Subject: Unmanned boat for water surveys

Hello,

We take water samples on lakes and slow rivers. Today that means two people in a dinghy. We want an unmanned surface survey boat that follows a set route, logs water quality and brings back samples. We expect to buy about 100 a year. It is a mid-priced product: cost matters, but a lost boat or a spoiled sample costs us more.

On each trip it should bring back four separate samples of 1.8 L, each drawn 0.5 m below the surface and filled within 3 minutes. No sample may carry over into the next. Total payload is 15 kg, samples included. It must also carry our water-quality probe, which is 48 mm in diameter, 520 mm long and 1.5 kg, and runs on 12 V with RS-485.

We need a top speed of 1.5 m/s when loaded, and 3.5 hours of mixed survey work on one charge. Our chargers are for 14.8 V lithium packs. While sampling, the boat has to turn and hold its place with almost no way on.

Two people carry it down the bank, so it should weigh no more than 32 kg without payload. It must fit in 1.3 m length, 0.85 m width and 0.65 m height, aerials included. Between samples it must pass through 0.35 m of water fully loaded. It will touch stones and meet weed, and the crew should be able to change a damaged drive on the bank with hand tools.

It works outdoors in rain. If water gets in, it must warn us and stay afloat. The operator needs a live picture, a warning of obstacles ahead, and a remote stop that cuts every drive.

Please include a workshop stand, no more than 700 mm square on the floor, that keeps the weight off anything under the hull.

Regards

---

## What the brief adds up to

I budget 26 kg for the boat, so it floats at 41 kg with full payload. Four samples take 4 × 1.8 = 7.2 kg of that payload.

Two demands pull against each other: water from 0.5 m down, and passage through 0.35 m. Whatever reaches the sample depth must stow. The other hard cases are a side push on the lowered intake, grounding, and a leak with nobody aboard.

## Choices that set the layout

| Question | Chosen | Alternative | Why it loses |
|---|---|---|---|
| Hull | One centre hull with two keels and two wing floats | Catamaran | Bottles stand two by two, 214 mm wide. Split between slim hulls, they need two hatches and hoses across the bridge |
| Steering | Two fixed thrusters | One propeller and a rudder | A rudder does little without way on, which is when we sample |
| Motors | Flooded, under the keels | Dry, inside | Each needs a turning seal below the water line |
| Sampling | One tube pump per bottle | One pump and valves | The shared path carries one sample into the next |
| Intake | Folding arm | Fixed pipe | It ends 602 mm under the seam, about 550 mm under water when loaded |
| Shells | Formed plastic sheet | Hand-laid glass fibre | Lay-up labour repeats on all 100 boats; forming needs one tool per shell |

The hull-to-deck seam is the height datum. The float bottoms are 80 mm under it and the empty water line is estimated at 85 mm, so the floats hang just clear. They work when the boat heels or is loaded, 313 mm out from the centreline.

The tunnel between the keels shelters the probe and the stowed arm. The arm's lowest point is then 4 mm above the keel bottoms; the lugs of the probe's clamps reach 13 mm below them.

## Thrust, and stones under it

Each 76 mm propeller runs in a 79 mm throat. I estimate 18 N each at 3,000 rpm and 1.5 m/s for 0.28 N m; the motor is rated 0.35 N m. One ahead and one astern, 240 mm apart, give about 18 × 0.24 = 4.3 N m of turning moment. At that spacing the ducts also pass between the stand's rails with 13 mm to spare at the clamps.

The shaft runs in two water-wetted polymer bushes, with no seal. A stainless grille keeps weed out. Bent aluminium skegs stand ahead of the ducts and 9 mm below them, so they touch first. Four bolts and one wet-mate plug free a thruster from outside.

## An arm that folds before it breaks

Lowered, the strainer holes are 461 to 473 mm below the shaft, which puts them about 495 to 540 mm under water, depending on load.

Four 6 × 1 mm stainless tubes are bent to trail one behind another, which cuts drag. I estimate 2.6 N m for drag and weight at top speed. A friction coupling slips at 3 N m, below the worm gear motor's 3.5 N m. At the strainers that is 3 / 0.465 = 6.5 N, so a snag folds the arm. The worm holds it without a brake, and a sensor beyond the coupling still reads its angle.

Sideways there is no such relief. I take both thrusters' 36 N at the strainers:

- Tubes: 36 × 320 / (4 × 17.0 mm³) = 169 MPa. This is the thinnest margin in the arm, against about 205 MPa yield for annealed 316.
- Shaft: 36 × 465 / 168 mm³ = 100 MPa at the 12 mm journal.
- Bushes, 20 mm between centres: 16.7 N m / 0.020 m = 840 N, about 9 MPa.

That leaves out momentum. The load when the boat drifts sideways onto a stone must be worked out, and a sideways release added if the tubes would yield.

The shaft passes a lip seal in the wall of a trunk milled from solid ABS, so its walls have no glued seam.

## Clean, metered samples

Three rollers squeeze silicone tube to a 2.8 mm gap. Its two walls measure 3.2 mm, so a standing pump is also a shut valve. At about 3.7 ml a turn and 200 rpm, a bottle takes 1.8 / 0.74 = 2.4 minutes. The gear motor gives 0.9 N m and is used at 0.5 N m.

The bottles hold 1.9 L to the brim, as room for metering error. The pump tubes lie no lower than 35 mm under the seam, above the estimated loaded water line at 50 mm, so a split tube cannot siphon the lake in.

## Energy and wiring

A 14.8 V, 40 Ah pack holds 592 Wh. With a fifth in reserve, 592 × 0.8 / 130 W = 3.6 hours.

Two relays cut all drives on a remote stop, while logic and radio stay on their own fuse. Each thruster has its own 15 A fuse and, inside the hull, AWG14 leads. Underwater cables meet potted connectors in the keels and the tunnel roof. Pump and leak cables enter the stern cabin through glands; arm and foredeck cables plug into sealed sockets. Hoses are 8 × 5 mm silicone, clipped on barbs.

## Keeping water in its place

Two bulkheads divide the boat into bow, hold and stern cabin. Twelve foam blocks add buoyancy. Hold and cabin have a leak sensor and a drain plug in each keel, because the tunnel parts the bilge. Thruster and skeg screws end in blind inserts, so they open no hole into the hull.

## Making 100 a year

| Pieces | Material | Process and what it asks |
|---|---|---|
| Hull, deck, lid | ASA | Thermoformed, routed; even walls, rounded creases |
| Bulkheads, pump frame, sole, keel backing plates | ABS | Routed and drilled; except at the fore bulkhead, notches locate one from the next |
| Trunk | ABS | Milled; well corners to suit a long cutter |
| Ducts, stator bases, brackets, hinges, knobs | ASA | Printed; no tooling for small, intricate parts |
| Battery and equipment trays, pump plate, skegs | Aluminium 5052-H32 | Laser-cut, bent where needed |
| Arm shaft, strainers, fittings | Stainless 316 | Turned |
| Intake tubes | Stainless 316 | Bent |
| Pump housings and rotors | Acetal, aluminium 6061 | Milled, turned |
| Bottle rack | PP | Laser-cut |
| Stand | Steel tube | Sawn, powder-coated, clamped |

Motors, propellers, pack, radios, sensors, bottles, seals, the stand's clamps and screws are bought.

## Building and opening it

Drilled hull holes place the keel backing plates. These place the aft bulkhead, which places the sole, which places the pump frame. Thrusters, trunk, arm, probe and pumps follow. The deck is wired upside down on the bench, then bonded on two dowels. Equipment tray, battery and bottles go in through the hatch.

Three thumb nuts free a pump from its plate. The arm's drive is harder to reach: rack, pumps and their plate come out before it slides aft to the hatch. That keeps a second hatch out of the foredeck; the buyer must be asked whether this drive, too, has to be changed on the bank.

Each of the two carriers has a handle. At the stern the bare edge could slip out of wet hands on a bank, and a dropped boat can injure a carrier. So a bridge handle sits on the transom, under the seam and clear of hinges and aerials, with 27 mm behind its bar for the fingers. Two M6 bolts hold it from inside through an aluminium plate. They are bedded in sealant, 20 mm above the estimated loaded water line.

## Check against the brief

| Target | Verdict |
|---|---|
| 1.3 × 0.85 × 0.65 m | Met: 1.17 × 0.75 m, under 0.59 m high with aerials |
| 32 kg | Met on estimate: 26 kg budget, about 28 kg by adding up pieces; weigh the first boat |
| 15 kg payload, 0.35 m water | To be tested: estimated draught 275 mm |
| 1.5 m/s loaded | Estimated 1.5 with four samples; missed at full payload, about 1.45. Propellers of coarser pitch must use the motors' spare torque; the pitch has to be found in trials at full payload, and will cost running time. While the arm is lowered, the controller must hold their joint thrust to 36 N, a limit not in the model yet: full torque could give 36 × 0.35 / 0.28 = 45 N and bend the intake tubes |
| 3.5 h mixed work | Estimated 3.6 h at 130 W average; with coarser propellers the average must stay within 592 × 0.8 / 3.5 = 135 W, to be tested. At constant top speed the shafts alone take 2 × 0.28 × 314 = 176 W, so under 2.7 h; at the motors' rated 0.35 N m they take 220 W, so under 2.2 h |
| Four samples, 0.5 m, 3 min, no carry-over | Separate paths, but each keeps water from the last trip: a purge with the pump reversed has to be worked out. 2.4 min calculated. Depth is about 0.5 m empty, more when loaded; both to be tested |
| Probe | Met: 48 × 520 mm, clamped in the tunnel, 12 V and RS-485 |
| 14.8 V charging | Voltage met: 14.8 V pack. Its socket is fused at 10 A; ask the buyer for the chargers' current and plug |
| Rain | Hatch gasket and sealed deck fittings; to be tested under a hose |
| Turning and holding place | To be tested |
| Stones, weed, drive change | Thruster change met: four bolts and a plug. Arm drive: ask the buyer. The rest to be tested |
| Leak warning, staying afloat | Warning missed in the bow: sensors are fitted in hold and cabin only. The bow must get a leak sensor too; its place under the foam, the seal of its lead in the fore bulkhead and the lead's way to the control board have to be worked out. The wing floats drain to no sensor either, and must be filled with closed-cell foam. Flooding is to be tested. There is no bilge pump |
| Picture, obstacle warning, remote stop | Fitted; to be tested |
| Stand | Met with the arm stowed: 617 × 582 mm; rails carry the hull's flanks. The arm must not be lowered there, as it would reach the floor |
| Mid price | Not costed; parts, tools and labour must be priced at 100 a year |

One more weak spot remains. The coupling has only 0.4 N m over the estimated drag, so the drag must be measured before release, and the setting's scatter kept between it and 3.5 N m.

The model that follows doesn't have the coarser propellers, the thrust limit, the purge, the bow's leak sensor or the floats' foam yet. All five hold up its release.

design.py (build123d, millimetres) builds the pieces and their assembly, and ends with product, the parts list, where each made piece names the folder of its shop programs. Its other words: bodies: what moves as one, the first standing still; joins: how the copies of a body hold; joints: a tree, each at 0 in the pose drawn; after: joints that move first; holds_by: the pair that keeps a setting, or hand, or load; lifts_off: kept on by its weight, or free to be pulled out; stops: copies that meet at the end of a range; cables: drawn only; order: each copy with the way it comes from, and how far; show: about six seconds of the product at work; comes_out: pulls right out; yearly: how many are made in a year; spec: the ratings, loads, sizes and flows of such a product; drives: what moves each axis; tools: tool points with their payload; balances: it walks, flies, swims or balances; harnesses: wires and cables with their ends, holds and runs, cut to length. Part 1 of 4:

FILE: design.py
"""Unmanned water-sampling boat on its cradle. The bow points to -y and port is +x; heights aboard count from the hull-to-deck seam."""
import math
from functools import cache

from build123d import *


SEAM_Z = 470  # over the floor
SIDES = (1, -1)  # port, starboard
CLEAR = {3: 3.4, 4: 4.5, 5: 5.5, 6: 6.6}  # ISO 273 clearance holes
PILOT = 2.3  # for 2.9 thread-forming screws
INSERT_HOLE = 5  # for M4 heat-set inserts
BOND, PLAY = 0.2, 0.2  # glue line; room on each side of a tab in its slot
GLUE_GAP, BEAD = 2, 3  # round each frame the adhesive takes up the shells' scatter, and laps the frame's faces

HULL_WALL, DECK_WALL, LID_WALL = 5, 4, 4
FLANGE, LID_FLANGE = 14, 16
SEAM_DOWELS = [(0, -790), (0, 340)]  # they locate the deck on the hull, under the rub strip
FOREDECK_Z, SHOULDER_Z, RIM_Z, LID_Z, LID_TOP = 27, 70, 85, 78.5, 116
KEEL_Z, ROOF_Z = -205, -150  # the two keels, and the roof of the tunnel between them

# Lines plan: the port half of each line as the corners of its control polygon, from bow to stern
BOW = [(0, -784), (56, -782), (113, -735), (162, -635), (202, -510), (225, -380), (229, -260)]
SHEER = [*BOW, (229, -195), (238, -165), (290, -95), (345, -22), (358, 20), (358, 130), (358, 215), (350, 250), (300, 280), (235, 315), (130, 332), (0, 333)]
BEVEL = [(0, -748, 27), (44, -746, 27), (90, -706, 27), (134, -615, 27), (174, -500, 27), (196, -380, 27), (207, -262, 25), (216, -192, 18), (228, -152, 13), (275, -85, 13),
         (330, -12, 12), (341, 24, 12), (342, 130, 12), (341, 208, 12), (335, 238, 12), (292, 265, 14), (230, 304, 18), (128, 324, 20), (0, 325, 20)]
COAMING_FOOT = [(0, -368, 27), (35, -367, 27), (75, -362, 27), (115, -350, 27), (155, -328, 27), (182, -290, 27), (193, -240, 29), (200, -185, 28), (207, -130, 25), (215, -70, 24),
                (219, -5, 23), (220, 45, 23), (220, 115, 23), (221, 190, 23), (242, 232, 22), (240, 270, 24), (208, 297, 30), (124, 317, 36), (0, 318, 36)]
SHOULDER = [(0, -253), (24, -253), (50, -249), (78, -238), (106, -220), (129, -194), (147, -162), (159, -125), (165, -85), (169, -40),
            (171, 5), (171, 52), (171, 115), (172, 185), (190, 228), (190, 268), (168, 290), (100, 296), (0, 296)]
HATCH = [(0, -228), (22, -228), (45, -224), (68, -215), (91, -200), (110, -178), (125, -150), (136, -118), (142, -80), (146, -40),
         (148, 5), (148, 50), (148, 105), (148, 155), (148, 198), (142, 228), (106, 234), (50, 234), (0, 234)]
GUNWALE = [*BOW, (229, -160), (229, 20), (229, 170), (229, 265), (227, 312), (180, 324), (125, 331), (90, 333), (55, 333), (0, 333)]
KNUCKLE = [(0, -715, -52), (48, -712, -52), (98, -668, -58), (142, -580, -70), (178, -470, -86), (198, -360, -99), (210.5, -250, -107), (212, -160, -110), (212, 20, -110),
           (212, 150, -110), (203, 255, -105), (200, 302, -100), (168, 314, -95), (122, 320, -90), (88, 322, -90), (54, 322, -90), (0, 322, -90)]
BILGE = [(0, -520, -134), (32, -517, -134), (72, -490, -142), (103, -425, -157), (123, -340, -173), (141, -265, -193), (155, -190, -205), (156, -120, -205), (156, 20, -205),
         (156, 150, -205), (152, 250, -205), (152, 296, -205), (135, 303, -205), (100, 304, -205), (72, 312, -150), (46, 313, -150), (0, 313, -150)]
TUNNEL_MOUTH = [(0, -478, -147), (25, -477, -147), (56, -462, -151), (81, -415, -161), (88, -340, -175), (92, -265, -193), (92, -190, -205), (92, -120, -205), (92, 20, -205),
                (92, 150, -205), (92, 215, -205), (92, 240, -205), (92, 260, -205), (92, 276, -205), (68, 283, -150), (42, 284, -150), (0, 284, -150)]
ROOF = [(0, -452), (22, -452), (50, -446), (68, -412), (70, -340), (70, -265), (70, -190), (70, -120), (70, 20),
        (70, 150), (70, 205), (70, 230), (70, 248), (67, 262), (55, 269), (36, 270), (0, 270)]
FLOAT_X, FLOAT_Z = 313, -80
FLOAT_TOP = [(0, -40), (16, -38), (32, 0), (42, 55), (44, 130), (44, 205), (38, 246), (16, 256), (0, 256)]
FLOAT_KEEL = [(0, 12), (9, 13), (16, 28), (17, 70), (17, 130), (17, 195), (16, 222), (9, 233), (0, 234)]
DECK_BLENDS, HULL_BLENDS, LID_BLEND, FLOAT_BLEND = (16, 18, 8, 6, 8), (36, 12, 11, 7), 12, 12  # how far each crease is rounded, from the seam inward
TRIM_W, TRIM_BACK, STRIP_H, EDGING_H = 16, 3, 15, 12
GASKET_OUT, GASKET_W, GASKET_H = 12.5, 9.5, 6.35  # squeezed to 4.5 by about 120 N
OPENING_IN, OPENING_AFT, OPENING_R = 19, 60, 46  # opening over the hold, inside the hatch line
SERVICE_L, SERVICE_Y, SERVICE_R = 226, (82, 199), 9  # opening over the stern cabin: battery and equipment tray lift straight out of it
COVER_LAP, COVER_T, COVER_SEAL, COVER_Z = 14, 5, 3, 2
COVER_SCREWS = [(x, y + COVER_LAP / 2) for y in (SERVICE_Y[1], OPENING_AFT) for x in (-95, 0, 95)]
GROMMET, GROMMET_LAND, CABIN_VENT = (118, 160), 20, (60, 104)

# Deck fittings
HANDLE_Y, HANDLE_SPAN, HANDLE_L, HANDLE_W, HANDLE_RISE, HANDLE_SEAT, GRIP_L, GRIP_T = -476, 196, 238, 26, 24, 5, 160, 12
HANDLE_BOLTS = [(s * HANDLE_SPAN / 2 + t * 9, 0) for s in SIDES for t in SIDES]
# Each bolt is drawn tight on a steel sleeve, into a closed nut in a plate that is bonded under the deck with elastic polyurethane: it can be undone from outside, and no hole leads into the bow
SLEEVE_D, SLEEVE_WALL, SLEEVE_HOLE, HANDLE_PLATE_T, CLINCH_HOLE, CLINCH_THREAD = 8, 0.8, 8.3, 4, 8.7, (-2.2, 7)
SLEEVE_L = HANDLE_SEAT + DECK_WALL + HANDLE_PLATE_T + CLINCH_THREAD[0]  # the sleeve stands on the nut's shank
STERN_HANDLE_Z, STERN_SPAN, STERN_RISE, STERN_GRIP, STERN_THREAD = -30, 140, 34, (14, 24), 14  # on the flat middle of the transom, above the loaded water line
STERN_BOLTS, STERN_PLATE_Z = [(s * STERN_SPAN / 2, 0) for s in SIDES], -HULL_WALL - BOND - HANDLE_PLATE_T
SONAR_X, SONAR_Y, SONAR_D, SONAR_TOE = 156, -414, 38, 15  # turned outward, the two ultrasonic heads look past the ends of the handle
POD_Y, POD_W, POD_TOP, POD_H, POD_L, LIGHT_Z, LIGHT_D, LIGHT_L = -318, 34, 18, 14, 31, 7.5, 10, 9
ANTENNA_X, ANTENNA_Y, ANTENNA_L, ANTENNA_WAY, KNUCKLE_Z = 211, 258, 188, (0.2, 0.27, 0.94), 9
ANTENNA_SEAL, ANTENNA_SEAT = 4, 2.8  # on the curved corner the washer's bore is squeezed 19 to 30%
LATCHES = [(182.5, -105), (191, 128)]  # both at one height on the coaming
LATCH_D, LATCH_SKIRT, LATCH_BOSS = 28, 0.05, 22  # the skirt runs on the deck, so that the knob cannot tip
LATCH_PAD, FRICTION_D, FRICTION_T = 2.2, 16, 2.5  # the washer, squeezed 12%, holds the knob with about 0.6 N m
FINGER_D, FINGER_Z, FINGER_ROOT, FINGER_BEND, FINGER_TIP, FINGER_R, FINGER_LEAD = 5, 8, 7, 47, 9, 10, 25  # shut, the fingers press 0.6 to 1.2 into the edging
AFT_LATCH_TURN = 158  # then its finger meets the wing; the forward ones turn all round
SWITCH, CHARGE_SOCKET = (-167, 255), (167, 255)
STUB, STUB_H, STUB_D, VENTS, RECEIVER, GNSS = (0, -14), 97, 22, [(s * 102, -70) for s in SIDES], (0, 50), (0, 152)
MAST_H, MAST_THREAD, MAST_STUD, MAST_WAY, MAST_BORE, MAST_DEPTH, STUB_STUD = 64, 12, 14, 6, 10.5, 28, 7  # the stub's metal body
CAMERA_Z, CAMERA_D, CAMERA_L = 46, 8, 6  # from the mast it looks over handle and bow, and sees the water from 0.7 m ahead of the stem
COMPASS, COMPASS_SIZE = (0, -80), (24, 24, 8)  # under the lid, 200 from the battery's lead and the pumps' magnets
RAIL_X, RAIL_T = 100, 5  # the stiffener under the lid
HINGE_X, HINGE_Y, HINGE_Z, HINGE_PAD_Y, HINGE_W, HINGE_HEEL, LID_OPEN = 50, 274, 96, 234, 20, 11, 105
HINGE_PAD, HINGE_BOLTS, FOOT_T, FOOT_BOLTS = 10, 15, 7, 22
STAY_X, STAY_LID_Y, STAY_DECK_X, STAY_DECK_Y, STAY_EYE = 70, 20, 121, 53, 4.5  # two cords take a push on the open lid off the hinges

# Structure inside
BULKHEAD_T, FRAME_T, FORE_BULKHEAD, PUMP_FRAME, AFT_BULKHEAD = 6, 8, -436, -227, 73  # their forward faces
FRAME_TOP, FRAME_SILL, FRAME_POST, LIMBER_Z, WING_X, WING_TIP = -4, -118, (143, 163), -174, (216, 284), 346
FOAM_T, FOAM_X, FOAM_Z, SIDE_FOAM_Y = 50, 152, (-180, -10), (-150, -100, -50, 0)  # the keels stay open for the bilge water
FLOOR_Z, SOLE_T, SOLE_W, SOLE_HALF, BEARER_W, KEY = ROOF_Z + HULL_WALL, 8, 40, 60, 20, 4  # the frames drop into notches of depth KEY
SOLE_Z = FLOOR_Z + SOLE_T
SHEET, BEND_R = 2, 2.5  # trays
BATTERY_Y, BATTERY, BATTERY_HOLES, BATTERY_LIP, STRAP_X = 112, (216, 54, 190), (100, 26), 24, 72
BATTERY_TRAY_W, BATTERY_SOCKET, MAT_T, CHOCK_W = BATTERY[1] + 1 + 2 * SHEET, (36, 13, BATTERY[2] + 9), 5, 12
BATTERY_TRAY_L = BATTERY[0] + 1 + 2 * CHOCK_W
GUIDE_Z, GUIDE_X, GUIDE_TAB = 20, (99, 132), (112, 128)
# A bottle has headroom over its 1.8 L for what a pump may meter too much
RACK_Y, BOTTLE_PITCH, BOTTLE_W, BOTTLE_R, BOTTLE_H, NECK_D, NECK_H, BARB_Z, BARB_OUT = -50, 110, 104, 32, 205, 48, 14, 23, 30
DRIP_W, DRIP_H, DRIP_WALL, RACK_H, RACK_T, RACK_HALF, RACK_POST, KEEPER_D = 226, 12, 3, 80, 5, 148, 96, 68
DRIP_DRAIN, DRIP_DRAIN_D = (-100, -16), 6  # a spill runs down to a leak sensor
RACK_Z = SOLE_Z + DRIP_WALL + RACK_H
RACK_POSTS = [(0, -RACK_POST), (0, RACK_POST), (RACK_POST, 0), (-RACK_POST, 0)]
TIE_X, TIE_Y, MOUNT_H = 145, (-75, 30), 3.6
LEAK_AT, LEAK_SIZE = [(116, -64), (120, 165)], (10, 22, 5)  # the tunnel parts the bilge, so hold and cabin have a sensor in each keel
PROBE_X, PROBE_Z, PROBE_D, PROBE_L, PROBE_NOSE, PROBE_CLAMPS = 38, ROOF_Z - 28, 48, 520, -270, (-110, 130)
CLAMP_D, CLAMP_W, CLAMP_SCREW, CLAMP_LUG = 59, 40, 34, 7

# Under water no cable passes the hull: potted connectors and drain plugs screw into the backing plates from outside
CONNECTOR_D, CONNECTOR_THREAD, CONNECTOR_NOSE, PLUG_DROP, PLUG_BOOT = 16, 20, (-16, -6), 21, 18
PROBE_CONNECTOR, PROBE_BACKING = (-35, 232), 36
DRAIN_D, DRAIN_THREAD, DRAIN_WAY, DRAIN_WAY_Z = 12, 18, 5, 4

# Thrusters, along their own z from the front of the stator base: about 18 N each at 3000 rpm and 1.5 m/s
THRUSTER_X, THRUSTER_Y = 120, 180
HUB_D, HUB_L, TUBE_END, STATOR_Z, STATOR_D, STATOR_L = 40, 14, 32, 17, 28, 14
BELL_D, BELL_END, PROP_SHAFT, PROP_SCREWS = 35, 37, 5, 9.5
PROP_D, PROP_PITCH, BLADES, BLADE_Z = 76, 84, 3, 29
DUCT_R, THROAT_R, DUCT_Z, DUCT_END, TAIL_END, FOOT_R, FOOT_Z = 48.5, 39.5, 9, 57, 75, 43, 14
PAD_R, PAD_Z, PAD_HOLES, BRACKET_T, LEAD_R, LEAD_Z, BUSH_SEAT, GUARD_T = 54.5, 30, 19, 8, 24, 1.5, 7, 1.5
BACKING_W, BACKING_Y, BACKING_T, BACKING_BLIND = 32, (-224, 107), 15, 10  # blind inserts: no screw hole leads into the hull
CONNECTOR_Y, DRAINS = -64, [(0, -210), (0, 96)]  # one drain for the hold, one for the cabin
BRACKET_HOLES, SKEG_HOLES = ([(s * 8, y) for y in rows for s in SIDES] for rows in ((-38, 78), (-185, -87)))
SKEG_T, SKEG_BEND, SKEG_X, SKEG_ROOT, SKEG_SHOE, SKEG_H = 4, 6, (-17, 24), (-194, -78), (-60, -4), 120  # ahead of the ducts and 9 below them, the skegs take a grounding
GUARD_SCREWS = [(49 * math.cos(math.radians(a)), 49 * math.sin(math.radians(a))) for a in (90, 210, 330)]
NOSE_SCREWS = [(s * 14, 0) for s in SIDES]
THRUSTER_Z = KEEL_Z - BRACKET_T - PAD_R

# Hoses: each end is stretched over a barb, and an ear clip squeezes its wall by a quarter in the neck behind it
HOSE_D, HOSE_BORE, WATER_WAY = 8, 5, 4
BARB_L, BARB_NECK, BARB_ROOT, BARB_D = 9, 6, 5.4, 6.4
CLIP_W, CLIP_T, CLIP_BITE, CAP_SOCKET = 5, 0.5, 0.2, (5, 17)

# Pumps, along their own z from the motor's face: 3.7 ml a turn, 0.74 L/min at 200 rpm.
# Their tubes lie above the water line even at full payload, so a split tube cannot siphon
PUMP_PITCH, PUMP_Z, PUMP_PLATE_T = 72, -8, 5
PUMP_X = [(k - 1.5) * PUMP_PITCH for k in range(4)]
PUMP_W, PUMP_H, PUMP_FLOOR, TRACK_D, PUMP_COVER_T, SEAT_Z = 66, 32.5, 9, 54, 5, 4
TUBE_D, TUBE_WALL, TUBE_Z, TUBE_LEG, TUBE_GRIP, TUBE_MOUTH, ELBOW_UP, ELBOW_OUT = 9.6, 1.6, 21.5, 44, 9.3, 6, 6, 14
TUBE_X = (TRACK_D - TUBE_D) / 2
ROLLERS, ROLLER_D, ROLLER_L, PINCH, ROLLER_PIN, ROLLER_BORE = 3, 16, 13.6, 2.8, 4, 4.1
ROLLER_R = TRACK_D / 2 - PINCH - ROLLER_D / 2
ROTOR_D, ROTOR_HUB, CHEEKS, CHEEK_FLAT, ROTOR_SCREW_Z, ROTOR_BORE_END = 42, 15, (11.5, 14.5, 28.5, 31.5), 14, 18.5, 23
MOTOR_SHAFT, MOTOR_PCD, MOTOR_BOSS, MOTOR_L = 8, 28, 22, 104
PUMP_TOP, PUMP_SCREWS, PUMP_DOWELS = 37, [(-26, -26), (26, -26), (0, 32)], [(-10, 31), (10, 31)]
BACK_SEAT, FRONT_SEAT, PILOT_DEPTH, DOWEL, DOWEL_DEPTH, KEY_HOLE = 20.92, 13.03, 2.6, 4, 8, 4  # the 6801 is pressed into acetal, the 686 bonded into acrylic
DOWEL_SEAT, PIN_SEAT, JOURNALS, WEEP_D, WEEP_Z = DOWEL - 0.1, ROLLER_PIN - 0.02, (11.98, 5.98), 3, 11.5
PLATE_SCREWS = [(s * 151, y) for s in SIDES for y in (-26, 26)]

# Intake arm, about its own z, which is the boat's x; its x points aft and its y up. Lowered, it draws from 0.5 m under the water line
PIVOT_Y, PIVOT_Z = -345, -119
TRUNK_X, TRUNK_Z, TRUNK_R, TRUNK_TOP, TRUNK_WALL, TRUNK_ROOF, TRUNK_SIDE = (-62, 48), (-50, 11), 12.5, 55, 8, 14, 21
TRUNK_LAP, TRUNK_FLANGE, TRUNK_SEAL, TRUNK_BLIND, ROOF_BLIND, BOSS_W = 15, 14, 2, 11, 9, 34
TRUNK_FLOOR = FLOOR_Z - PIVOT_Z + 0.8 * TRUNK_SEAL
TRUNK_SCREWS = [*((sum(TRUNK_X) / 2 + k * 28, z) for k in (-1.5, -0.5, 0.5, 1.5) for z in (TRUNK_Z[0] - TRUNK_LAP / 2, TRUNK_Z[1] + TRUNK_LAP / 2)),
                *((x, sum(TRUNK_Z) / 2) for x in (TRUNK_X[0] - TRUNK_LAP / 2, TRUNK_X[1] + TRUNK_LAP / 2))]
LINE_X, LINE_PITCH = -22, 11
JOGGLES = [(1.5 - k) * LINE_PITCH for k in range(4)]  # abreast at their hoses, the tubes are bent to trail one behind the other: 2.4 N m of drag at 1.5 m/s
LINES_X = [LINE_X - joggle for joggle in JOGGLES]
FITTING_Y, FITTING_D, FITTING_SEAT, FITTING_COLLAR, RISER_H = -5, 8, 8.2, (10, 2), 25
MANIFOLD, MANIFOLD_T, MANIFOLD_SCREWS = (36, 47), 8, [(s * 12, t * LINE_PITCH) for s in SIDES for t in SIDES]  # it comes out downward with the intake hoses clipped to it
INTAKE_DROP, INTAKE_START, INTAKE_L, INTAKE_D, INTAKE_WALL, JOGGLE_AT, JOGGLE_R = 60, 95, 360, 6, 1, (58, 118), 24
STRAINER_L, STRAINER_D, STRAINER_LAP, STRAINER_BORE, STRAINER_DEPTH, STRAINER_HOLE = 36, 10, 8, INTAKE_D + 0.1, 30, 2.5
STRAINER_HOLES = (14, 20, 26)
CRANK_T, CRANK_W, CRANK_KNEE, CRANK_HUB, CRANK_NOSE, CRANK_SLIT, BLOCK_W, SPACER_X = 10, 16, 43, 12, 14, 1.5, 44, 380
CRANK_Z, CRANK_SCREWS, CRANK_THREAD, PINCH_X, NOTCH_W = TRUNK_Z[1] - 1 - PLAY - CRANK_T, [(110, -51), (138, -51)], 5, -7.5, 6
JOURNAL_D, BUSH_L, BUSH_FLANGE, BUSH_RECESS, BUSH_DEPTH, SHAFT_COLLAR = 12, 9, 20, 20.4, 11, (15.5, 2)
ARM_SHAFT, SHAFT_FLAT, BOSS_END, SEAL_SEAT, SEAL_DEPTH = 8, (51, 75), 50, 22, 7.5
SENSOR_H, SENSOR_EAR, SENSOR_DEPTH, SENSOR_SCREWS = 8.5, 2, 9, [(0, s * 18) for s in SIDES]
COUPLING_D, COUPLING_HUB, COUPLING_Z, COUPLING_SCREWS = 36, 22, (60, 100), (65, 95)
ARM_PLATE_Z, ARM_PLATE_T, POST_DEPTH, SLIP_TORQUE = 101, 4, 7, 3
ARM_POSTS = [(x, y) for x in (-45, 36) for y in (-4, 44)]
WORM_SCREWS = [(s * 15, y) for s in SIDES for y in (-13, 35)]

# Stern cabin. The equipment tray stands upright behind the battery; places on it are (x, height)
TRAY_Y, TRAY_HALF, TRAY_FOOT_HALF, TRAY_FOOT, TRAY_WAIST, TRAY_TOP = 194, 111, 96, 50, -34, 76
TRAY_SCREWS = [(s * 10, 151) for s in SIDES]  # in its foot, like the speed controllers
CONTROL, CONTROL_SIZE, POWER, POWER_SIZE, BOARD_T, BOARD_UP, BOARD_EDGE = (0, -66), (160, 100), (43, 31), (120, 86), 1.6, 8, 5
PUMP_SOCKETS = (-57, -34, 34, 57)
ESC_X, ESC_Y, ESC, RADIOS, RADIO = 58, 164, (56, 28, 14), [(-63, 54), (-63, 8)], (64, 40, 16)
PHASE_Z, POST_HOLE = 9, 4.2
PUMP_GLAND, LEAK_GLAND, INTAKE_SOCKET, DECK_SOCKET = CABIN_PORTS = [(140, -30), (-140, -70), (-140, -30), (-140, 45)]
SOCKET_FACE, SOCKET_TAIL = 4, 15  # M12 A-coded panel sockets, IEC 61076-2-101
PUMP_CABLE, LEAK_CABLE, INTAKE_CABLE, DECK_CABLE, LID_CABLE = 9.6, 4.7, 5.2, 6.1, 5  # round jackets, on which glands, plugs and grommet seal

# Cradle, between tube centres
CRADLE_W, CRADLE_L, POST_X, BASE_Z, RAIL_Z = 580, 545, 200, 18.5, 308.2
PIPE_D, PIPE_WALL, JOINT_WALL, ELBOW_R, ELBOW_LEG, TEE_W, TEE_LEG, TEE_BOLT, PIPE_BACK, DIMPLE = 32, 1, 2.5, 26, 68, 42, 62, 26, 36, 8
CROSS_TUBE_L, SIDE_TUBE_L, POST_L = (length - 2 * PIPE_BACK for length in (CRADLE_W, CRADLE_L, RAIL_Z - BASE_Z))


# ---- Features that many pieces share ----

def rod(d, z0, z1, at=((0, 0),), mode=Mode.ADD, on=Plane.XY):
    with Locations(on), Locations(*[(x, y, (z0 + z1) / 2) for x, y in at]):
        Cylinder(d / 2, abs(z1 - z0), mode=mode)


def bore(d, z0, z1, at=((0, 0),), on=Plane.XY):
    rod(d, z0, z1, at, Mode.SUBTRACT, on)


def block(xs, ys, zs, r=0, mode=Mode.ADD, on=Plane.XY):
    with BuildSketch(on.offset(zs[0])) as plan:
        with Locations((sum(xs) / 2, sum(ys) / 2)):
            RectangleRounded(xs[1] - xs[0], ys[1] - ys[0], r) if r else Rectangle(xs[1] - xs[0], ys[1] - ys[0])
    extrude(plan.sketch, zs[1] - zs[0], mode=mode)


def spun(*points, mode=Mode.ADD, on=Plane.XY):
    """A profile of (radius, z) corners, revolved."""
    with BuildSketch(Plane.XZ) as profile:
        with BuildLine():
            Polyline(*points, close=True)
        make_face()
    revolve(on * profile.sketch, Axis(on.origin, on.z_dir), mode=mode)


def blind(d, depth, places):
    """Drilled holes that end in the drill's point, along the z of each plane."""
    for on in places:
        spun((0, 0), (d / 2, 0), (d / 2, depth), (0, depth + 0.3 * d), mode=Mode.SUBTRACT, on=on)


def hexagon(flats, z0, z1, mode=Mode.ADD):
    with BuildSketch(Plane.XY.offset(z0)) as plan:
        RegularPolygon(flats / 2, 6, major_radius=False)
    extrude(plan.sketch, z1 - z0, mode=mode)


def dome(d, z0, z1):
    with BuildSketch(Plane.XZ) as profile:
        with Locations((0, z0)):
            Ellipse(d / 2, abs(z1 - z0))
        with Locations((d / 2, z1)):
            Rectangle(d, 2 * abs(z1 - z0), mode=Mode.INTERSECT)
    revolve(profile.sketch, Axis.Z)


def span(size, middle=0):
    return middle - size / 2, middle + size / 2


def polar(r, count, start=0):
    return [(r * math.cos(a), r * math.sin(a)) for a in (math.radians(start + k * 360 / count) for k in range(count))]


def corners(w, h, x=0, y=0):
    return [(x + s * w / 2, y + t * h / 2) for s in SIDES for t in SIDES]


def barb(z):
    """The corners of a hose barb whose neck starts at z."""
    return [(BARB_ROOT / 2, z), (BARB_ROOT / 2, z + BARB_NECK), (BARB_D / 2, z + BARB_NECK), (HOSE_BORE / 2, z + BARB_L)]


UPWARD = Plane((0, 0, 0), (1, 0, 0), (0, 1, 0))  # its z is a piece's y, its y the piece's -z


# ---- The skin ----

def around(points):
    return zip(points[-1:] + points[:-1], points, points[1:] + points[:1])


def heading(a, b, c):
    return (b - a).normalized() + (c - b).normalized()


def line(half, z=None, out=0):
    """The control points of a whole line of the plan, moved outward by "out"."""
    side = [Vector(p[0], p[1], p[2] if z is None else z) for p in half]
    whole = side + [Vector(-p.X, p.Y, p.Z) for p in side[-2:0:-1]]
    finer = [q for a, b, c in around(whole) for q in ((a + b * 6 + c) / 8, (b + c) / 2)]
    return [b + heading(a, b, c).cross(Vector(0, 0, 1)).normalized() * out for a, b, c in around(finer)]


def fair(points):
    through = [(a + b * 4 + c) / 6 for a, b, c in around(points)]
    return Wire([Edge.make_spline(through, periodic=True, parameters=list(range(len(points) + 1)))])


def skin(lines, blends, wall=0):
    """A solid lofted from line to line with each crease rounded, and flat beyond the last crease. With wall: the room inside it."""
    def section(points, ways):
        return [b - heading(a, b, c).cross(way).normalized() * wall for (a, b, c), way in zip(around(points), ways)]

    ways = [b - a for a, b in zip(*lines[:2])]
    edge = fair([p + way * ((lines[0][0].Z - p.Z) / way.Z) for p, way in zip(section(lines[0], ways), ways)])
    faces = [Face(edge)]
    for before, crease, after, blend in zip(lines, lines[1:], lines[2:], blends):
        ends = [[p + (q - p) * min(blend / (q - p).cross(heading(a, p, c).normalized()).length, 0.45) for (a, p, c), q in zip(around(crease), other)] for other in (before, after)]
        turns = list(zip(ends[0], crease, ends[1]))
        sections = [fair(section([a * (1 - t) ** 2 + b * 2 * t * (1 - t) + c * t * t for a, b, c in turns], [(b - a) * (1 - t) + (c - b) * t for a, b, c in turns]))
                    for t in (0, 0.25, 0.5, 0.75, 1)]
        faces += Shell.make_loft([edge, sections[0]], ruled=True).faces() + Shell.make_loft(sections).faces()
        edge = sections[-1]
    return Solid(Shell([*faces, Face(edge)])).fix()


@cache
def hull_skin(wall=0):
    lines = [line(GUNWALE, 0), line(KNUCKLE), line(BILGE), line(TUNNEL_MOUTH), line(ROOF, ROOF_Z), line(ROOF, ROOF_Z, -16)]
    return skin(lines, HULL_BLENDS, -wall)


@cache
def float_skins(wall=0):
    one = skin([line(FLOAT_TOP, 0), line(FLOAT_KEEL, FLOAT_Z), line(FLOAT_KEEL, FLOAT_Z, -20)], (FLOAT_BLEND,), -wall)
    return [Pos(s * FLOAT_X) * one for s in SIDES]


@cache
def deck_skin(wall=0):
    lines = [line(SHEER, 0), line(BEVEL), line(COAMING_FOOT), line(SHOULDER, SHOULDER_Z), line(HATCH, SHOULDER_Z, -3), line(HATCH, RIM_Z, -13), line(HATCH, RIM_Z, -31)]
    return skin(lines, DECK_BLENDS, wall)


@cache
def lid_skin(wall=0):
    crown = [(x * (0.9 + y / 3000), y * (0.8 if y < 0 else 0.98)) for x, y in HATCH]
    return skin([line(HATCH, LID_Z, 4), line(crown, LID_TOP), line(crown, LID_TOP, -30)], (LID_BLEND,), wall)


@cache
def seat(shell, x, y):
    """The plane on a shell's outside over (x, y); its x points up the slope."""
    point, normal = max(shell().find_intersection_points(Axis((x, y, 0), (0, 0, 1))), key=lambda hit: hit[0].Z)
    return Plane(point, normal.cross(Vector(0, 0, 1)).cross(normal), normal)


def latch_seats():
    return [seat(deck_skin, s * x, y) for s in SIDES for x, y in LATCHES]


def antenna_seats():
    return [seat(deck_skin, s * ANTENNA_X, ANTENNA_Y) for s in SIDES]


def hinge_seat(x=0):
    middle = seat(lid_skin, 1, HINGE_PAD_Y)
    return Plane((x, middle.origin.Y, middle.origin.Z), (1, 0, 0), (0, middle.z_dir.Y, middle.z_dir.Z))


def pod_seat():
    front = seat(deck_skin, 1, POD_Y)
    return Plane((0, POD_Y, front.origin.Z), (1, 0, 0), (0, front.z_dir.Y, front.z_dir.Z))


def stern_seat():
    """The plane on the transom's outside, under the rub strip; its z points aft."""
    top, foot = Vector(*GUNWALE[-1], 0), Vector(*KNUCKLE[-1])
    return Plane(top + (foot - top) * (STERN_HANDLE_Z / foot.Z), (1, 0, 0), Vector(1, 0, 0).cross(foot - top).normalized())


def rooms(y, gap=0):
    return [hull_skin(HULL_WALL + gap), deck_skin(DECK_WALL + gap), *(float_skins(HULL_WALL + gap) if y > SIDE_FOAM_Y[-1] else [])]


def station(y, gap):
    """The room inside hull and deck at a station, laid flat and drawn in by gap."""
    cut = Plane.XZ.offset(-y)
    faces = [cut.to_local_coords(face) for solid in rooms(y, gap) for face in solid.intersect(cut).faces()]
    with BuildSketch() as room:
        for face in faces:
            add(face)
    return room.sketch


# ---- Shells ----

def flange_outline():
    return Face(fair(line(SHEER, 0, FLANGE)))


def lid_outline():
    return Face(fair(line(HATCH, LID_Z, LID_FLANGE)))


def trunk_plan(lap=0, port=None):
    """The trunk's well seen from above, grown by lap; port: where its port side lies instead."""
    z0, z1 = TRUNK_Z[0] - lap, port or TRUNK_Z[1] + lap
    with BuildSketch() as plan:
        with Locations((sum(TRUNK_X) / 2, -(z0 + z1) / 2)):
            RectangleRounded(TRUNK_X[1] - TRUNK_X[0] + 2 * lap, z1 - z0, TRUNK_R + lap)
    return plan.sketch


def trunk_opening():
    return (Pos(0, PIVOT_Y, ROOF_Z - 1) * Rot(0, 0, 90) * trunk_plan()).face()


def service_opening():
    with BuildSketch() as opening:
        with Locations((0, sum(SERVICE_Y) / 2)):
            Rectangle(SERVICE_L, SERVICE_Y[1] - SERVICE_Y[0])
        with Locations(GROMMET):
            Circle(GROMMET_LAND, mode=Mode.SUBTRACT)
        fillet(opening.vertices(), SERVICE_R)
    return opening.sketch


def deck_openings():
    with BuildSketch(Plane.XY.offset(RIM_Z - DECK_WALL - 1)) as openings:
        add(Face(fair(line(HATCH, 0, -OPENING_IN))))
        with Locations((0, OPENING_AFT)):
            Rectangle(400, 200, align=(Align.CENTER, Align.MIN), mode=Mode.SUBTRACT)
        fillet(openings.vertices().group_by(Axis.Y)[-1], OPENING_R)
        add(service_opening())
    return openings.sketch.faces()


def level(x, y, z):
    return Plane((x, y, z))


def hull_holes():
    """(plane, diameter) of each drilled hole."""
    keel = [*((at, CLEAR[4]) for at in BRACKET_HOLES + SKEG_HOLES), *((at, DRAIN_D + 0.5) for at in DRAINS), ((0, CONNECTOR_Y), CONNECTOR_D + 0.5)]
    return [*((level(s * THRUSTER_X + x, THRUSTER_Y + y, KEEL_Z + HULL_WALL), d) for s in SIDES for (x, y), d in keel),
            *((level(z, PIVOT_Y + x, FLOOR_Z), CLEAR[4]) for x, z in TRUNK_SCREWS), (level(*PROBE_CONNECTOR, FLOOR_Z), CONNECTOR_D + 0.5),
            *((Plane((*at, -HULL_WALL), z_dir=(0, 0, -1)), DOWEL_SEAT) for at in SEAM_DOWELS),
            *((Plane(stern_seat().location * Pos(*at)), CLEAR[6]) for at in STERN_BOLTS)]


def deck_holes():
    return [*((level(x, HANDLE_Y, FOREDECK_Z), SLEEVE_HOLE) for x, _ in HANDLE_BOLTS), *((level(s * SONAR_X, SONAR_Y, FOREDECK_Z), 12.2) for s in SIDES),
            *((plane, CLEAR[5]) for plane in latch_seats()), *((plane, 16.25) for plane in antenna_seats()),
            *((level(*at, SHOULDER_Z), 16.25) for at in (SWITCH, CHARGE_SOCKET)),
            *((level(s * HINGE_X + t * FOOT_BOLTS, HINGE_Y, SHOULDER_Z), CLEAR[4]) for s in SIDES for t in SIDES),
            *((level(*at, RIM_Z), INSERT_HOLE) for at in COVER_SCREWS), (level(*GROMMET, RIM_Z), 10), *((level(*at, DECK_WALL), DOWEL + 0.3) for at in SEAM_DOWELS),
            *((level(s * STAY_DECK_X, STAY_DECK_Y, RIM_Z), 3.2) for s in SIDES), (Plane(pod_seat().location * Pos(0, 16)), 19)]


def lid_holes():
    return [*((level(*at, LID_TOP), 12.2) for at in (STUB, *VENTS, GNSS)),
            *((level(*at, LID_TOP), CLEAR[5]) for at in (RECEIVER, (RAIL_X, GNSS[1]), (-RAIL_X, GNSS[1]))),
            *((hinge_seat(s * HINGE_X + t * HINGE_BOLTS), CLEAR[4]) for s in SIDES for t in SIDES)]


def drilled(holes):
    add([Solid.make_cylinder(d / 2, 10, plane.offset(-8)) for plane, d in holes], mode=Mode.SUBTRACT)


def make_hull():
    with BuildPart() as hull:
        extrude(flange_outline(), HULL_WALL, dir=(0, 0, -1))
        add([hull_skin(), *float_skins()])
        add([hull_skin(HULL_WALL), *float_skins(HULL_WALL)], mode=Mode.SUBTRACT)
        extrude(trunk_opening(), HULL_WALL + 2, dir=(0, 0, 1), mode=Mode.SUBTRACT)
        drilled(hull_holes())
    return hull.part


def make_deck():
    with BuildPart() as deck:
        extrude(flange_outline(), DECK_WALL, dir=(0, 0, 1))
        add(deck_skin())
        add(deck_skin(DECK_WALL), mode=Mode.SUBTRACT)
        extrude(deck_openings(), DECK_WALL + 2, dir=(0, 0, 1), mode=Mode.SUBTRACT)
        drilled(deck_holes())
    return deck.part


def make_lid():
    with BuildPart() as lid:
        extrude(lid_outline(), LID_WALL, dir=(0, 0, 1))
        add(lid_skin())
        add(lid_skin(LID_WALL), mode=Mode.SUBTRACT)
        drilled(lid_holes())
    return lid.part


def edge_trim(half, z, flange, height, slot):
    """A U-profile with a round nose, laid round a flange."""
    def ring(out, up):
        return fair(line(half, z + up, flange + out))

    def land(outer, inner):
        return Face(outer, [inner]).fix()

    nose = [ring(TRIM_BACK - 5 + 5 * math.cos(a), height / 2 * math.sin(a)) for a in (math.radians(k) for k in (90, 45, 0, -45, -90))]
    root = [ring(0, s * slot / 2) for s in SIDES]
    faces = Shell.make_loft(nose).faces() + Shell.make_loft(root, ruled=True).faces()
    for s, back, floor in zip(SIDES, (nose[0], nose[-1]), root):
        lip = [ring(TRIM_BACK - TRIM_W, s * up / 2) for up in (height, slot)]
        faces += [land(back, lip[0]), land(floor, lip[1]), *Shell.make_loft(lip, ruled=True).faces()]
    with BuildPart() as trim:
        add(Solid(Shell(faces)).fix())
    return trim.part


def make_rub_strip():
    return edge_trim(SHEER, (DECK_WALL - HULL_WALL) / 2, FLANGE, STRIP_H, DECK_WALL + HULL_WALL)


def make_lid_edging():
    return edge_trim(HATCH, LID_Z + LID_WALL / 2, LID_FLANGE, EDGING_H, LID_WALL)


def make_hatch_gasket():
    with BuildPart() as gasket:
        with BuildSketch():
            add(Face(fair(line(HATCH, 0, GASKET_OUT))))
            add(Face(fair(line(HATCH, 0, GASKET_OUT - GASKET_W))), mode=Mode.SUBTRACT)
        extrude(amount=GASKET_H)
    return gasket.part


# ---- Structure ----
# The hull's jig-drilled holes place the backing plates, these the aft bulkhead, this the sole, and the sole the pump frame

SOLE_KEY = [(0, SOLE_W, SOLE_Z)]  # x, width and top of what a frame straddles
KEEL_KEYS = [(s * THRUSTER_X, BACKING_W, KEEL_Z + HULL_WALL + BACKING_T) for s in SIDES]


def straddle(keys, thickness, over):
    for x, width, top in keys:
        block(span(width - 2 * (KEY - PLAY), x), (KEEL_Z, top + over), (0, thickness), mode=Mode.SUBTRACT)


def notches(width, y, length, thickness):
    for s in SIDES:
        block(span(2 * KEY, s * width / 2), (y - PLAY, y + length + PLAY), (0, thickness), mode=Mode.SUBTRACT)


@cache
def make_fore_bulkhead():
    with BuildPart() as bulkhead:
        extrude(station(FORE_BULKHEAD, GLUE_GAP), BULKHEAD_T)
        block(span(SOLE_W), (FLOOR_Z, FLOOR_Z + 2 * GLUE_GAP), (0, BULKHEAD_T))  # the foot sets the glue gap
        bore(6, 0, BULKHEAD_T, [(0, FOREDECK_Z - 18)])  # the bow breathes here
    return bulkhead.part


@cache
def make_pump_frame():
    inner, outer = FRAME_POST
    with BuildPart() as frame:
        extrude(station(PUMP_FRAME, GLUE_GAP), FRAME_T)
        split(bisect_by=UPWARD.offset(FRAME_TOP), keep=Keep.BOTTOM)
        for s in SIDES:
            block(span(outer - inner, s * (inner + outer) / 2), (FRAME_TOP - 10, PUMP_Z + 36), (0, FRAME_T), 5)
        block(span(2 * inner), (FRAME_SILL, RIM_Z), (0, FRAME_T), 30, Mode.SUBTRACT)  # with the pumps off, the intake unit comes out through here
        straddle(SOLE_KEY, FRAME_T, 0)
        bore(24, 0, FRAME_T, [(s * THRUSTER_X, LIMBER_Z) for s in SIDES])
        bore(INSERT_HOLE, 0, FRAME_T, [(x, PUMP_Z + y) for x, y in PLATE_SCREWS])
    return frame.part


@cache
def make_aft_bulkhead():
    """It stands on the wings, in the plane of the seam."""
    with BuildPart() as bulkhead:
        extrude(station(AFT_BULKHEAD, GLUE_GAP), BULKHEAD_T)
        block(span(2 * WING_TIP), (KEEL_Z, RIM_Z), (0, BULKHEAD_T), mode=Mode.INTERSECT)
        straddle(SOLE_KEY + KEEL_KEYS, BULKHEAD_T, GLUE_GAP)
        for s in SIDES:
            block(span(GUIDE_TAB[1] - GUIDE_TAB[0] + 2 * PLAY, s * sum(GUIDE_TAB) / 2), (GUIDE_Z, GUIDE_Z + FRAME_T + 3 * PLAY), (0, BULKHEAD_T), mode=Mode.SUBTRACT)
        bore(16.25, 0, BULKHEAD_T, CABIN_PORTS)
    return bulkhead.part


def make_bead(frame, y, thickness, keys=(), top=RIM_Z):
    """The adhesive round the frame whose forward face is at y."""
    laid = Pos(0, y + thickness) * Plane.XZ.location
    through = (-BEAD, thickness + BEAD)
    slab = Solid.make_box(800, thickness + 2 * BEAD, top - KEEL_Z, level(-400, y - BEAD, KEEL_Z))
    slices = [laid.inverse() * solid for room in (rooms(y) if top > 0 else rooms(y)[:1]) for solid in room.intersect(slab).solids()]
    with BuildPart() as clear:
        extrude(Pos(0, 0, -BEAD - 1) * station(y, GLUE_GAP + BEAD), thickness + 2 * BEAD + 2)
        for x, width, height in keys:
            block(span(width + 2 * BEAD, x), (KEEL_Z, height + GLUE_GAP + BEAD), through, mode=Mode.SUBTRACT)
        for s in SIDES if y > SIDE_FOAM_Y[-1] else ():
            block(span(WING_X[1] - WING_X[0], s * sum(WING_X) / 2), (-BEAD, RIM_Z), through, mode=Mode.SUBTRACT)
    with BuildPart() as bead:
        add(slices)
        add(clear.part, mode=Mode.SUBTRACT)
        add(frame, mode=Mode.SUBTRACT)
        for x, width, height in keys:
            block(span(width, x), (KEEL_Z, height), through, mode=Mode.SUBTRACT)
    return bead.part


def make_bow_foam(slice_number):
    with BuildPart() as foam:
        extrude(station(FORE_BULKHEAD - slice_number * FOAM_T, 1), FOAM_T)
        split(bisect_by=UPWARD.offset(-1), keep=Keep.BOTTOM)
    return foam.part


def make_side_foam():
    with BuildPart() as foam:
        extrude(station(SIDE_FOAM_Y[1], BOND), FOAM_T)
        block((FOAM_X, 300), FOAM_Z, (0, FOAM_T), mode=Mode.INTERSECT)
    return foam.part


BATTERY_SCREWS, STRAP_SCREWS = corners(*BATTERY_HOLES, 0, BATTERY_Y), [(s * STRAP_X, 0) for s in SIDES]
SOLE_INSERTS = [*BATTERY_SCREWS, *((x, RACK_Y + y) for x, y in RACK_POSTS), *TRAY_SCREWS]


def make_sole():
    """A spine with cross bearers: all its inserts are drilled in one jig."""
    with BuildPart() as sole:
        block(span(SOLE_W), (PUMP_FRAME - 12, TRAY_Y), (0, SOLE_T), 3)
        for y, half, width in ((RACK_Y - RACK_POST, SOLE_HALF, BEARER_W), (RACK_Y, RACK_POST + BEARER_W / 2, BEARER_W), (RACK_Y + RACK_POST, SOLE_HALF, BEARER_W),
                               (BATTERY_Y, SOLE_HALF, BATTERY_HOLES[1] + BEARER_W), (TRAY_Y - 4, SOLE_HALF, BEARER_W)):
            block(span(2 * half), span(width, y), (0, SOLE_T), 3)
        notches(SOLE_W, PUMP_FRAME, FRAME_T, SOLE_T)
        notches(SOLE_W, AFT_BULKHEAD, BULKHEAD_T, SOLE_T)
        bore(INSERT_HOLE, 0, SOLE_T, SOLE_INSERTS)
    return sole.part


def make_thruster_backing():
    with BuildPart() as plate:
        with BuildSketch():
            with Locations((0, sum(BACKING_Y) / 2)):
                SlotOverall(BACKING_Y[1] - BACKING_Y[0], BACKING_W, rotation=90)
        extrude(amount=BACKING_T)
        notches(BACKING_W, AFT_BULKHEAD - THRUSTER_Y, BULKHEAD_T, BACKING_T)
        blind(INSERT_HOLE, BACKING_BLIND, [level(x, y, 0) for x, y in BRACKET_HOLES + SKEG_HOLES])
        bore(CONNECTOR_D, 0, BACKING_T, [(0, CONNECTOR_Y)])
        bore(DRAIN_D, 0, BACKING_T, DRAINS)
        bore(DRAIN_WAY, *span(BACKING_W), [(y, DRAIN_WAY_Z) for _, y in DRAINS], Plane.YZ)  # the bilge runs in from both sides
    return plate.part


def make_probe_backing():
    with BuildPart() as plate:
        block(span(PROBE_BACKING), span(PROBE_BACKING), (0, BACKING_T), 6)
        bore(CONNECTOR_D, 0, BACKING_T)
    return plate.part


def skeg_blade():
    """The blade below the bend, as (depth under the keel, y)."""
    root = SKEG_BEND + SKEG_T
    with BuildSketch() as blade:
        Polygon((root, SKEG_ROOT[0]), (root + 16, SKEG_ROOT[0]), (SKEG_H, SKEG_SHOE[0]), (SKEG_H, SKEG_SHOE[1]), (SKEG_H - 16, SKEG_SHOE[1]),
                (root + 32, SKEG_ROOT[1]), (root, SKEG_ROOT[1]), align=None)
        fillet([v for v in blade.vertices() if v.X > root + 1], 6)
    return blade.sketch


def make_skeg(side):
    """It lies upside down; its blade is on the keel's outer edge."""
    (inner, outer), root = SKEG_X, SKEG_BEND + SKEG_T
    with BuildPart() as skeg:
        block((-100, outer), (-100, 0), SKEG_ROOT, root, on=UPWARD)
        block((-100, outer - SKEG_T), (-100, -SKEG_T), SKEG_ROOT, SKEG_BEND, Mode.SUBTRACT, UPWARD)
        block((inner, outer), SKEG_ROOT, (0, root), mode=Mode.INTERSECT)
        extrude(Plane((outer, 0, 0), (0, 0, 1), (-1, 0, 0)) * skeg_blade(), SKEG_T)
        bore(CLEAR[4], 0, SKEG_T, SKEG_HOLES)
        if side > 0:
            mirror(about=Plane.YZ, mode=Mode.REPLACE)
    return skeg.part


def make_handle_backing():
    with BuildPart() as plate:
        block(span(HANDLE_L), span(40), (0, HANDLE_PLATE_T), 6)
        bore(CLINCH_HOLE, 0, HANDLE_PLATE_T, HANDLE_BOLTS)
    return plate.part


def make_stern_backing():
    with BuildPart() as plate:
        block(span(STERN_SPAN + 20), span(36), (0, HANDLE_PLATE_T), 6)
        bore(CLEAR[6], 0, HANDLE_PLATE_T, STERN_BOLTS)
    return plate.part


def make_battery_tray():
    with BuildPart() as tray:
        block(span(BATTERY_TRAY_W), (0, 100), span(BATTERY_TRAY_L), BEND_R + SHEET, on=Plane.YZ)
        block(span(BATTERY_TRAY_W - 2 * SHEET), (SHEET, 100 - SHEET), span(BATTERY_TRAY_L), BEND_R, Mode.SUBTRACT, Plane.YZ)
        split(bisect_by=Plane.XY.offset(BATTERY_LIP), keep=Keep.BOTTOM)
        bore(CLEAR[4], 0, SHEET, corners(*BATTERY_HOLES))
        bore(POST_HOLE, 0, SHEET, STRAP_SCREWS)  # M3 clinch nuts
    return tray.part


def make_battery_mat():
    with BuildPart() as mat:
        block(span(BATTERY[0]), span(BATTERY[1] - 2 * BEND_R), (0, MAT_T), 4)
        bore(9, 0, MAT_T, corners(*BATTERY_HOLES) + STRAP_SCREWS)
    return mat.part


def make_battery_chock():
    with BuildPart() as chock:
        block(span(CHOCK_W), span(BATTERY[1] - 2 * BEND_R), (0, BACKING_T), 3)
    return chock.part


def make_battery_guide():
    """Tabbed into the bulkhead, it holds the upper end of the battery and an edge of the equipment tray."""
    (inner, outer), root = GUIDE_X, AFT_BULKHEAD + BULKHEAD_T
    behind = BATTERY_Y + BATTERY[1] / 2 + 9
    with BuildPart() as guide:
        block(GUIDE_X, (root, TRAY_Y + 10), (0, FRAME_T), 2)
        block(GUIDE_TAB, (AFT_BULKHEAD, root), (0, FRAME_T))
        block(span(BATTERY[0] + 1), span(BATTERY[1] + 1, BATTERY_Y), (0, FRAME_T), 4, Mode.SUBTRACT)
        block((0, outer - 14), (behind, TRAY_Y - 10), (0, FRAME_T), 4, Mode.SUBTRACT)
        block((0, TRAY_HALF - 6), (behind, TRAY_Y + 10), (0, FRAME_T), mode=Mode.SUBTRACT)
        block((0, TRAY_HALF + 0.5), (TRAY_Y - SHEET - 0.5, TRAY_Y + 0.5), (0, FRAME_T), mode=Mode.SUBTRACT)
    return guide.part


def make_battery():
    (length, width, height), (x, y, z) = BATTERY, BATTERY_SOCKET
    with BuildPart() as battery:
        block(span(length), span(width), (0, height))
        fillet(battery.edges(), 5)
        block(span(112), (height - 12, height + 16), span(16, 12), 8, on=Plane.XZ)  # handle
        block(span(100), (height, height + 12), span(16, 12), 4, Mode.SUBTRACT, Plane.XZ)
        block((x - 26, x), span(26, y), (height - 5, z + 7), 2)
        bore(4.5, x - 10, x, [(y + s * 5.5, z) for s in SIDES], Plane.YZ)  # XT90 socket
    return battery.part


def make_battery_strap():
    """Its middle is screwed under the tray; unbuckled, both ends reach the rim of the cabin."""
    width, height = BATTERY_TRAY_W, BATTERY[2] + MAT_T + SHEET - 0.3
    with BuildPart() as strap:
        block(span(width + 3), (-1.5, height + 1.5), span(20), 6, on=Plane.YZ)
        block(span(width), (0, height), span(20), 4.5, Mode.SUBTRACT, Plane.YZ)
        block(span(20), span(24, -12), (height + 1, height + 5), 3)  # cam buckle
        bore(CLEAR[3], -1.5, 0)
    return strap.part


def drip_skin(wall=0):
    with BuildPart() as dish:
        for z, width in ((wall, DRIP_W + wall * 6 / DRIP_H), (2 * DRIP_H, DRIP_W + 12)):
            with BuildSketch(Plane.XY.offset(z)):
                RectangleRounded(width - 2 * wall, width - 2 * wall, (width - DRIP_W) / 2 + 30 - wall)
        loft()
        fillet(dish.edges().group_by(Axis.Z)[0], 7 - wall)
    return dish.part


def make_drip_tray():
    with BuildPart() as tray:
        add(drip_skin())
        add(drip_skin(DRIP_WALL), mode=Mode.SUBTRACT)
        split(bisect_by=Plane.XY.offset(DRIP_H), keep=Keep.BOTTOM)
        bore(CLEAR[4], 0, DRIP_WALL, RACK_POSTS)
        bore(DRIP_DRAIN_D, 0, DRIP_WALL, [DRIP_DRAIN])
    return tray.part


def make_bottle_rack():
    with BuildPart() as rack:
        block(span(2 * RACK_HALF), span(DRIP_W + 4), (0, RACK_T))
        chamfer(rack.edges().filter_by(Axis.Z).group_by(Axis.Y)[-1], 40)  # it lifts out past the cabin's glands
        fillet(rack.edges().filter_by(Axis.Z), 8)
        for x, y in corners(BOTTLE_PITCH, BOTTLE_PITCH):
            block(span(BOTTLE_W + 1, x), span(BOTTLE_W + 1, y), (0, RACK_T), BOTTLE_R + 0.5, Mode.SUBTRACT)
        bore(CLEAR[4], 0, RACK_T, [(0, 0), *RACK_POSTS])
        bore(5.5, 0, RACK_T, [(s * (RACK_HALF - 8.5), y) for s in SIDES for y in TIE_Y])  # cable ties
    return rack.part


def make_bottle_keeper():
    with BuildPart() as keeper:
        rod(KEEPER_D, 0, RACK_T)
        bore(CLEAR[4], 0, RACK_T)
    return keeper.part

def make_bottle():
    with BuildPart() as bottle:
        block(span(BOTTLE_W), span(BOTTLE_W), (0, BOTTLE_H), BOTTLE_R)
        fillet(bottle.edges().filter_by(Plane.XY), 7)
        rod(NECK_D, BOTTLE_H, BOTTLE_H + NECK_H)
        offset(amount=-1.5, openings=bottle.faces().sort_by(Axis.Z)[-1])
        rod(NECK_D, BOTTLE_H, BOTTLE_H + NECK_H)
        bore(NECK_D - 7, BOTTLE_H, BOTTLE_H + NECK_H)
    return bottle.part


def make_bottle_cap():
    with BuildPart() as cap:
        rod(NECK_D + 6, 2, NECK_H + 3)
        rod(3, 2, NECK_H + 2, polar(NECK_D / 2 + 2.5, 16))
        bore(NECK_D, 2, NECK_H)
        rod(13, -6, CAP_SOCKET[1], [(0, BARB_Z)], on=Plane.YZ)
        block((CAP_SOCKET[1] - 7, CAP_SOCKET[1] - 1), span(8), (BARB_Z, BARB_Z + 8.5), 1)  # the button that frees the coupling
        bore(WATER_WAY + 0.5, NECK_H, BARB_Z + 2.5)
        bore(WATER_WAY, 0, CAP_SOCKET[0], [(0, BARB_Z)], Plane.YZ)
        bore(FITTING_D, *CAP_SOCKET, [(0, BARB_Z)], Plane.YZ)
        bore(2, NECK_H, NECK_H + 3, [(-15, 0)])  # vent
    return cap.part


def make_cap_coupling():
    """It stays on its hose when a bottle is changed; its latch and O-ring are left out."""
    (floor, mouth), root = CAP_SOCKET, BARB_OUT - BARB_L
    with BuildPart() as coupling:
        spun((WATER_WAY / 2, floor), (FITTING_D / 2, floor), (FITTING_D / 2, mouth), (5, mouth), (5, root), *barb(root), (WATER_WAY / 2, BARB_OUT))
    return coupling.part


def board_holes(size, at=(0, 0)):
    return corners(size[0] - 2 * BOARD_EDGE, size[1] - 2 * BOARD_EDGE, *at)


def unit_ears(size, x=0, y=0):
    return [(x + s * (size[0] / 2 + 4.5), y + s * (size[1] / 2 - 3.5)) for s in SIDES]


BOARD_POSTS = board_holes(CONTROL_SIZE, CONTROL) + board_holes(POWER_SIZE, POWER)
ESC_SCREWS, RADIO_SCREWS = [p for s in SIDES for p in unit_ears(ESC, s * ESC_X, ESC_Y)], [p for at in RADIOS for p in unit_ears(RADIO, *at)]


def tray_plan(bottom):
    """Its slanted shoulders lead it into the guides."""
    with BuildSketch() as plan:
        half = [(TRAY_FOOT_HALF, bottom), (TRAY_FOOT_HALF, TRAY_WAIST), (TRAY_HALF, TRAY_WAIST + 20), (TRAY_HALF, TRAY_TOP)]
        Polygon(*half, *[(-x, y) for x, y in half[::-1]], align=None)
        fillet([v for v in plan.vertices() if v.Y > bottom + 1], 5)
    return plan.sketch


def make_equipment_tray():
    bend = BEND_R + SHEET
    with BuildPart() as tray:
        block((SOLE_Z, TRAY_TOP), (0, 100), span(2 * TRAY_FOOT_HALF), bend, on=Plane.YZ)
        block((SOLE_Z + SHEET, TRAY_TOP - SHEET), (SHEET, 100 - SHEET), span(2 * TRAY_FOOT_HALF), BEND_R, Mode.SUBTRACT, Plane.YZ)
        block(span(2 * TRAY_FOOT_HALF), (SOLE_Z, SOLE_Z + bend), (0, TRAY_FOOT), mode=Mode.INTERSECT)
        extrude(tray_plan(SOLE_Z + bend), SHEET)
        bore(POST_HOLE, 0, SHEET, BOARD_POSTS + RADIO_SCREWS)  # M3 clinch standoffs and nuts
        for d, holes in ((POST_HOLE, ESC_SCREWS), (CLEAR[4], TRAY_SCREWS)):
            bore(d, SOLE_Z, SOLE_Z + SHEET, [(x, y - TRAY_Y) for x, y in holes], UPWARD)
    return tray.part


def cover_blank(thickness):
    block(span(SERVICE_L + 2 * COVER_LAP), (OPENING_AFT, SERVICE_Y[1] + COVER_LAP), (0, thickness), 20)
    block((GROMMET[0] - 9, SERVICE_L), span(18, GROMMET[1]), (0, thickness), 8, Mode.SUBTRACT)  # the lid's cable stays when the cover comes off
    bore(CLEAR[4], 0, thickness, COVER_SCREWS)


def make_cabin_cover():
    with BuildPart() as cover:
        cover_blank(COVER_T)
        bore(12.2, 0, COVER_T, [CABIN_VENT])
    return cover.part


def make_cabin_gasket():
    with BuildPart() as gasket:
        cover_blank(COVER_SEAL)
        extrude(service_opening(), COVER_SEAL, mode=Mode.SUBTRACT)
    return gasket.part


# ---- Thrusters ----

def make_stator_base():
    with BuildPart() as base:
        rod(HUB_D, 0, HUB_L)
        for angle in range(45, 360, 90):
            radial = Plane.XY.rotated((0, 0, angle))
            with BuildSketch(Plane(radial.location * Plane.YZ.offset(18).location)):
                with Locations((0, HUB_L / 2)):
                    Ellipse(2.5, HUB_L / 2 - 0.2)
            with BuildSketch(Plane(radial.location * Plane.YZ.offset(36).location)):
                with Locations((0, FOOT_Z)):
                    Ellipse(2.5, 4.8)
            loft()
            block((35, FOOT_R), span(8), span(10, FOOT_Z), on=radial)
            bore(PILOT, FOOT_R - 8, FOOT_R, [(0, FOOT_Z)], Plane(radial.location * Plane.YZ.location))
        spun((0, HUB_L), (6.5, HUB_L), (6.5, STATOR_Z), (5.45, STATOR_Z), (5.45, TUBE_END - 0.5), (5, TUBE_END), (0, TUBE_END))
        bore(BUSH_SEAT, 0, TUBE_END)  # H7 for the two bushes
        block(span(8.4), (8, HUB_D), (0, HUB_L), mode=Mode.SUBTRACT)  # way of the potted lead
        bore(PILOT, 0, 10, NOSE_SCREWS)
    return base.part


def make_stator():
    with BuildPart() as stator:
        rod(STATOR_D, STATOR_Z, STATOR_Z + STATOR_L)
        bore(2, STATOR_Z + 1, STATOR_Z + STATOR_L, polar(STATOR_D / 2, 12, 15))
        block(span(8), (8.5, 13), (0, STATOR_Z))
        block(span(8), (8.5, LEAD_R), span(8, LEAD_Z))
        bore(11, STATOR_Z, STATOR_Z + STATOR_L)
    return stator.part


def make_motor_bell():
    with BuildPart() as bell:
        rod(BELL_D, HUB_L + 1, BELL_END)
        bore(STATOR_D + 1, HUB_L + 1, TUBE_END + 1.2)
        rod(PROP_SHAFT - 0.04, -7, BELL_END)
        bore(3, BELL_END - 3.8, BELL_END, polar(PROP_SCREWS, 2))
    return bell.part


def make_shaft_collar():
    with BuildPart() as collar:
        rod(11, 0, 5)
        bore(PROP_SHAFT, 0, 5)
        bore(3, 0, 6, [(0, 2.5)], Plane.YZ)
    return collar.part


def make_propeller(hand):
    """Three foil blades of constant pitch; hand is 1 for a right-handed screw."""
    with BuildPart() as blade:
        for r, chord, thickness in ((14, 20, 4), (22, 25, 3.2), (30, 29, 2.2), (PROP_D / 2 + 1, 24, 1.2)):
            with BuildSketch(Plane.YZ.offset(r)):
                with Locations((0, BLADE_Z)):
                    Ellipse(chord / 2, thickness / 2, rotation=-math.degrees(math.atan(PROP_PITCH / math.tau / r)))
        loft()
        rod(PROP_D, 0, DUCT_END, mode=Mode.INTERSECT)
        if hand > 0:
            mirror(about=Plane.XZ, mode=Mode.REPLACE)
    with BuildPart() as propeller:
        rod(HUB_D, STATOR_Z, BELL_END + 3)
        with PolarLocations(0, BLADES):
            add(blade.part)
        bore(BELL_D + 0.3, STATOR_Z, BELL_END)
        bore(CLEAR[3], BELL_END, BELL_END + 3, polar(PROP_SCREWS, 2))
    return propeller.part
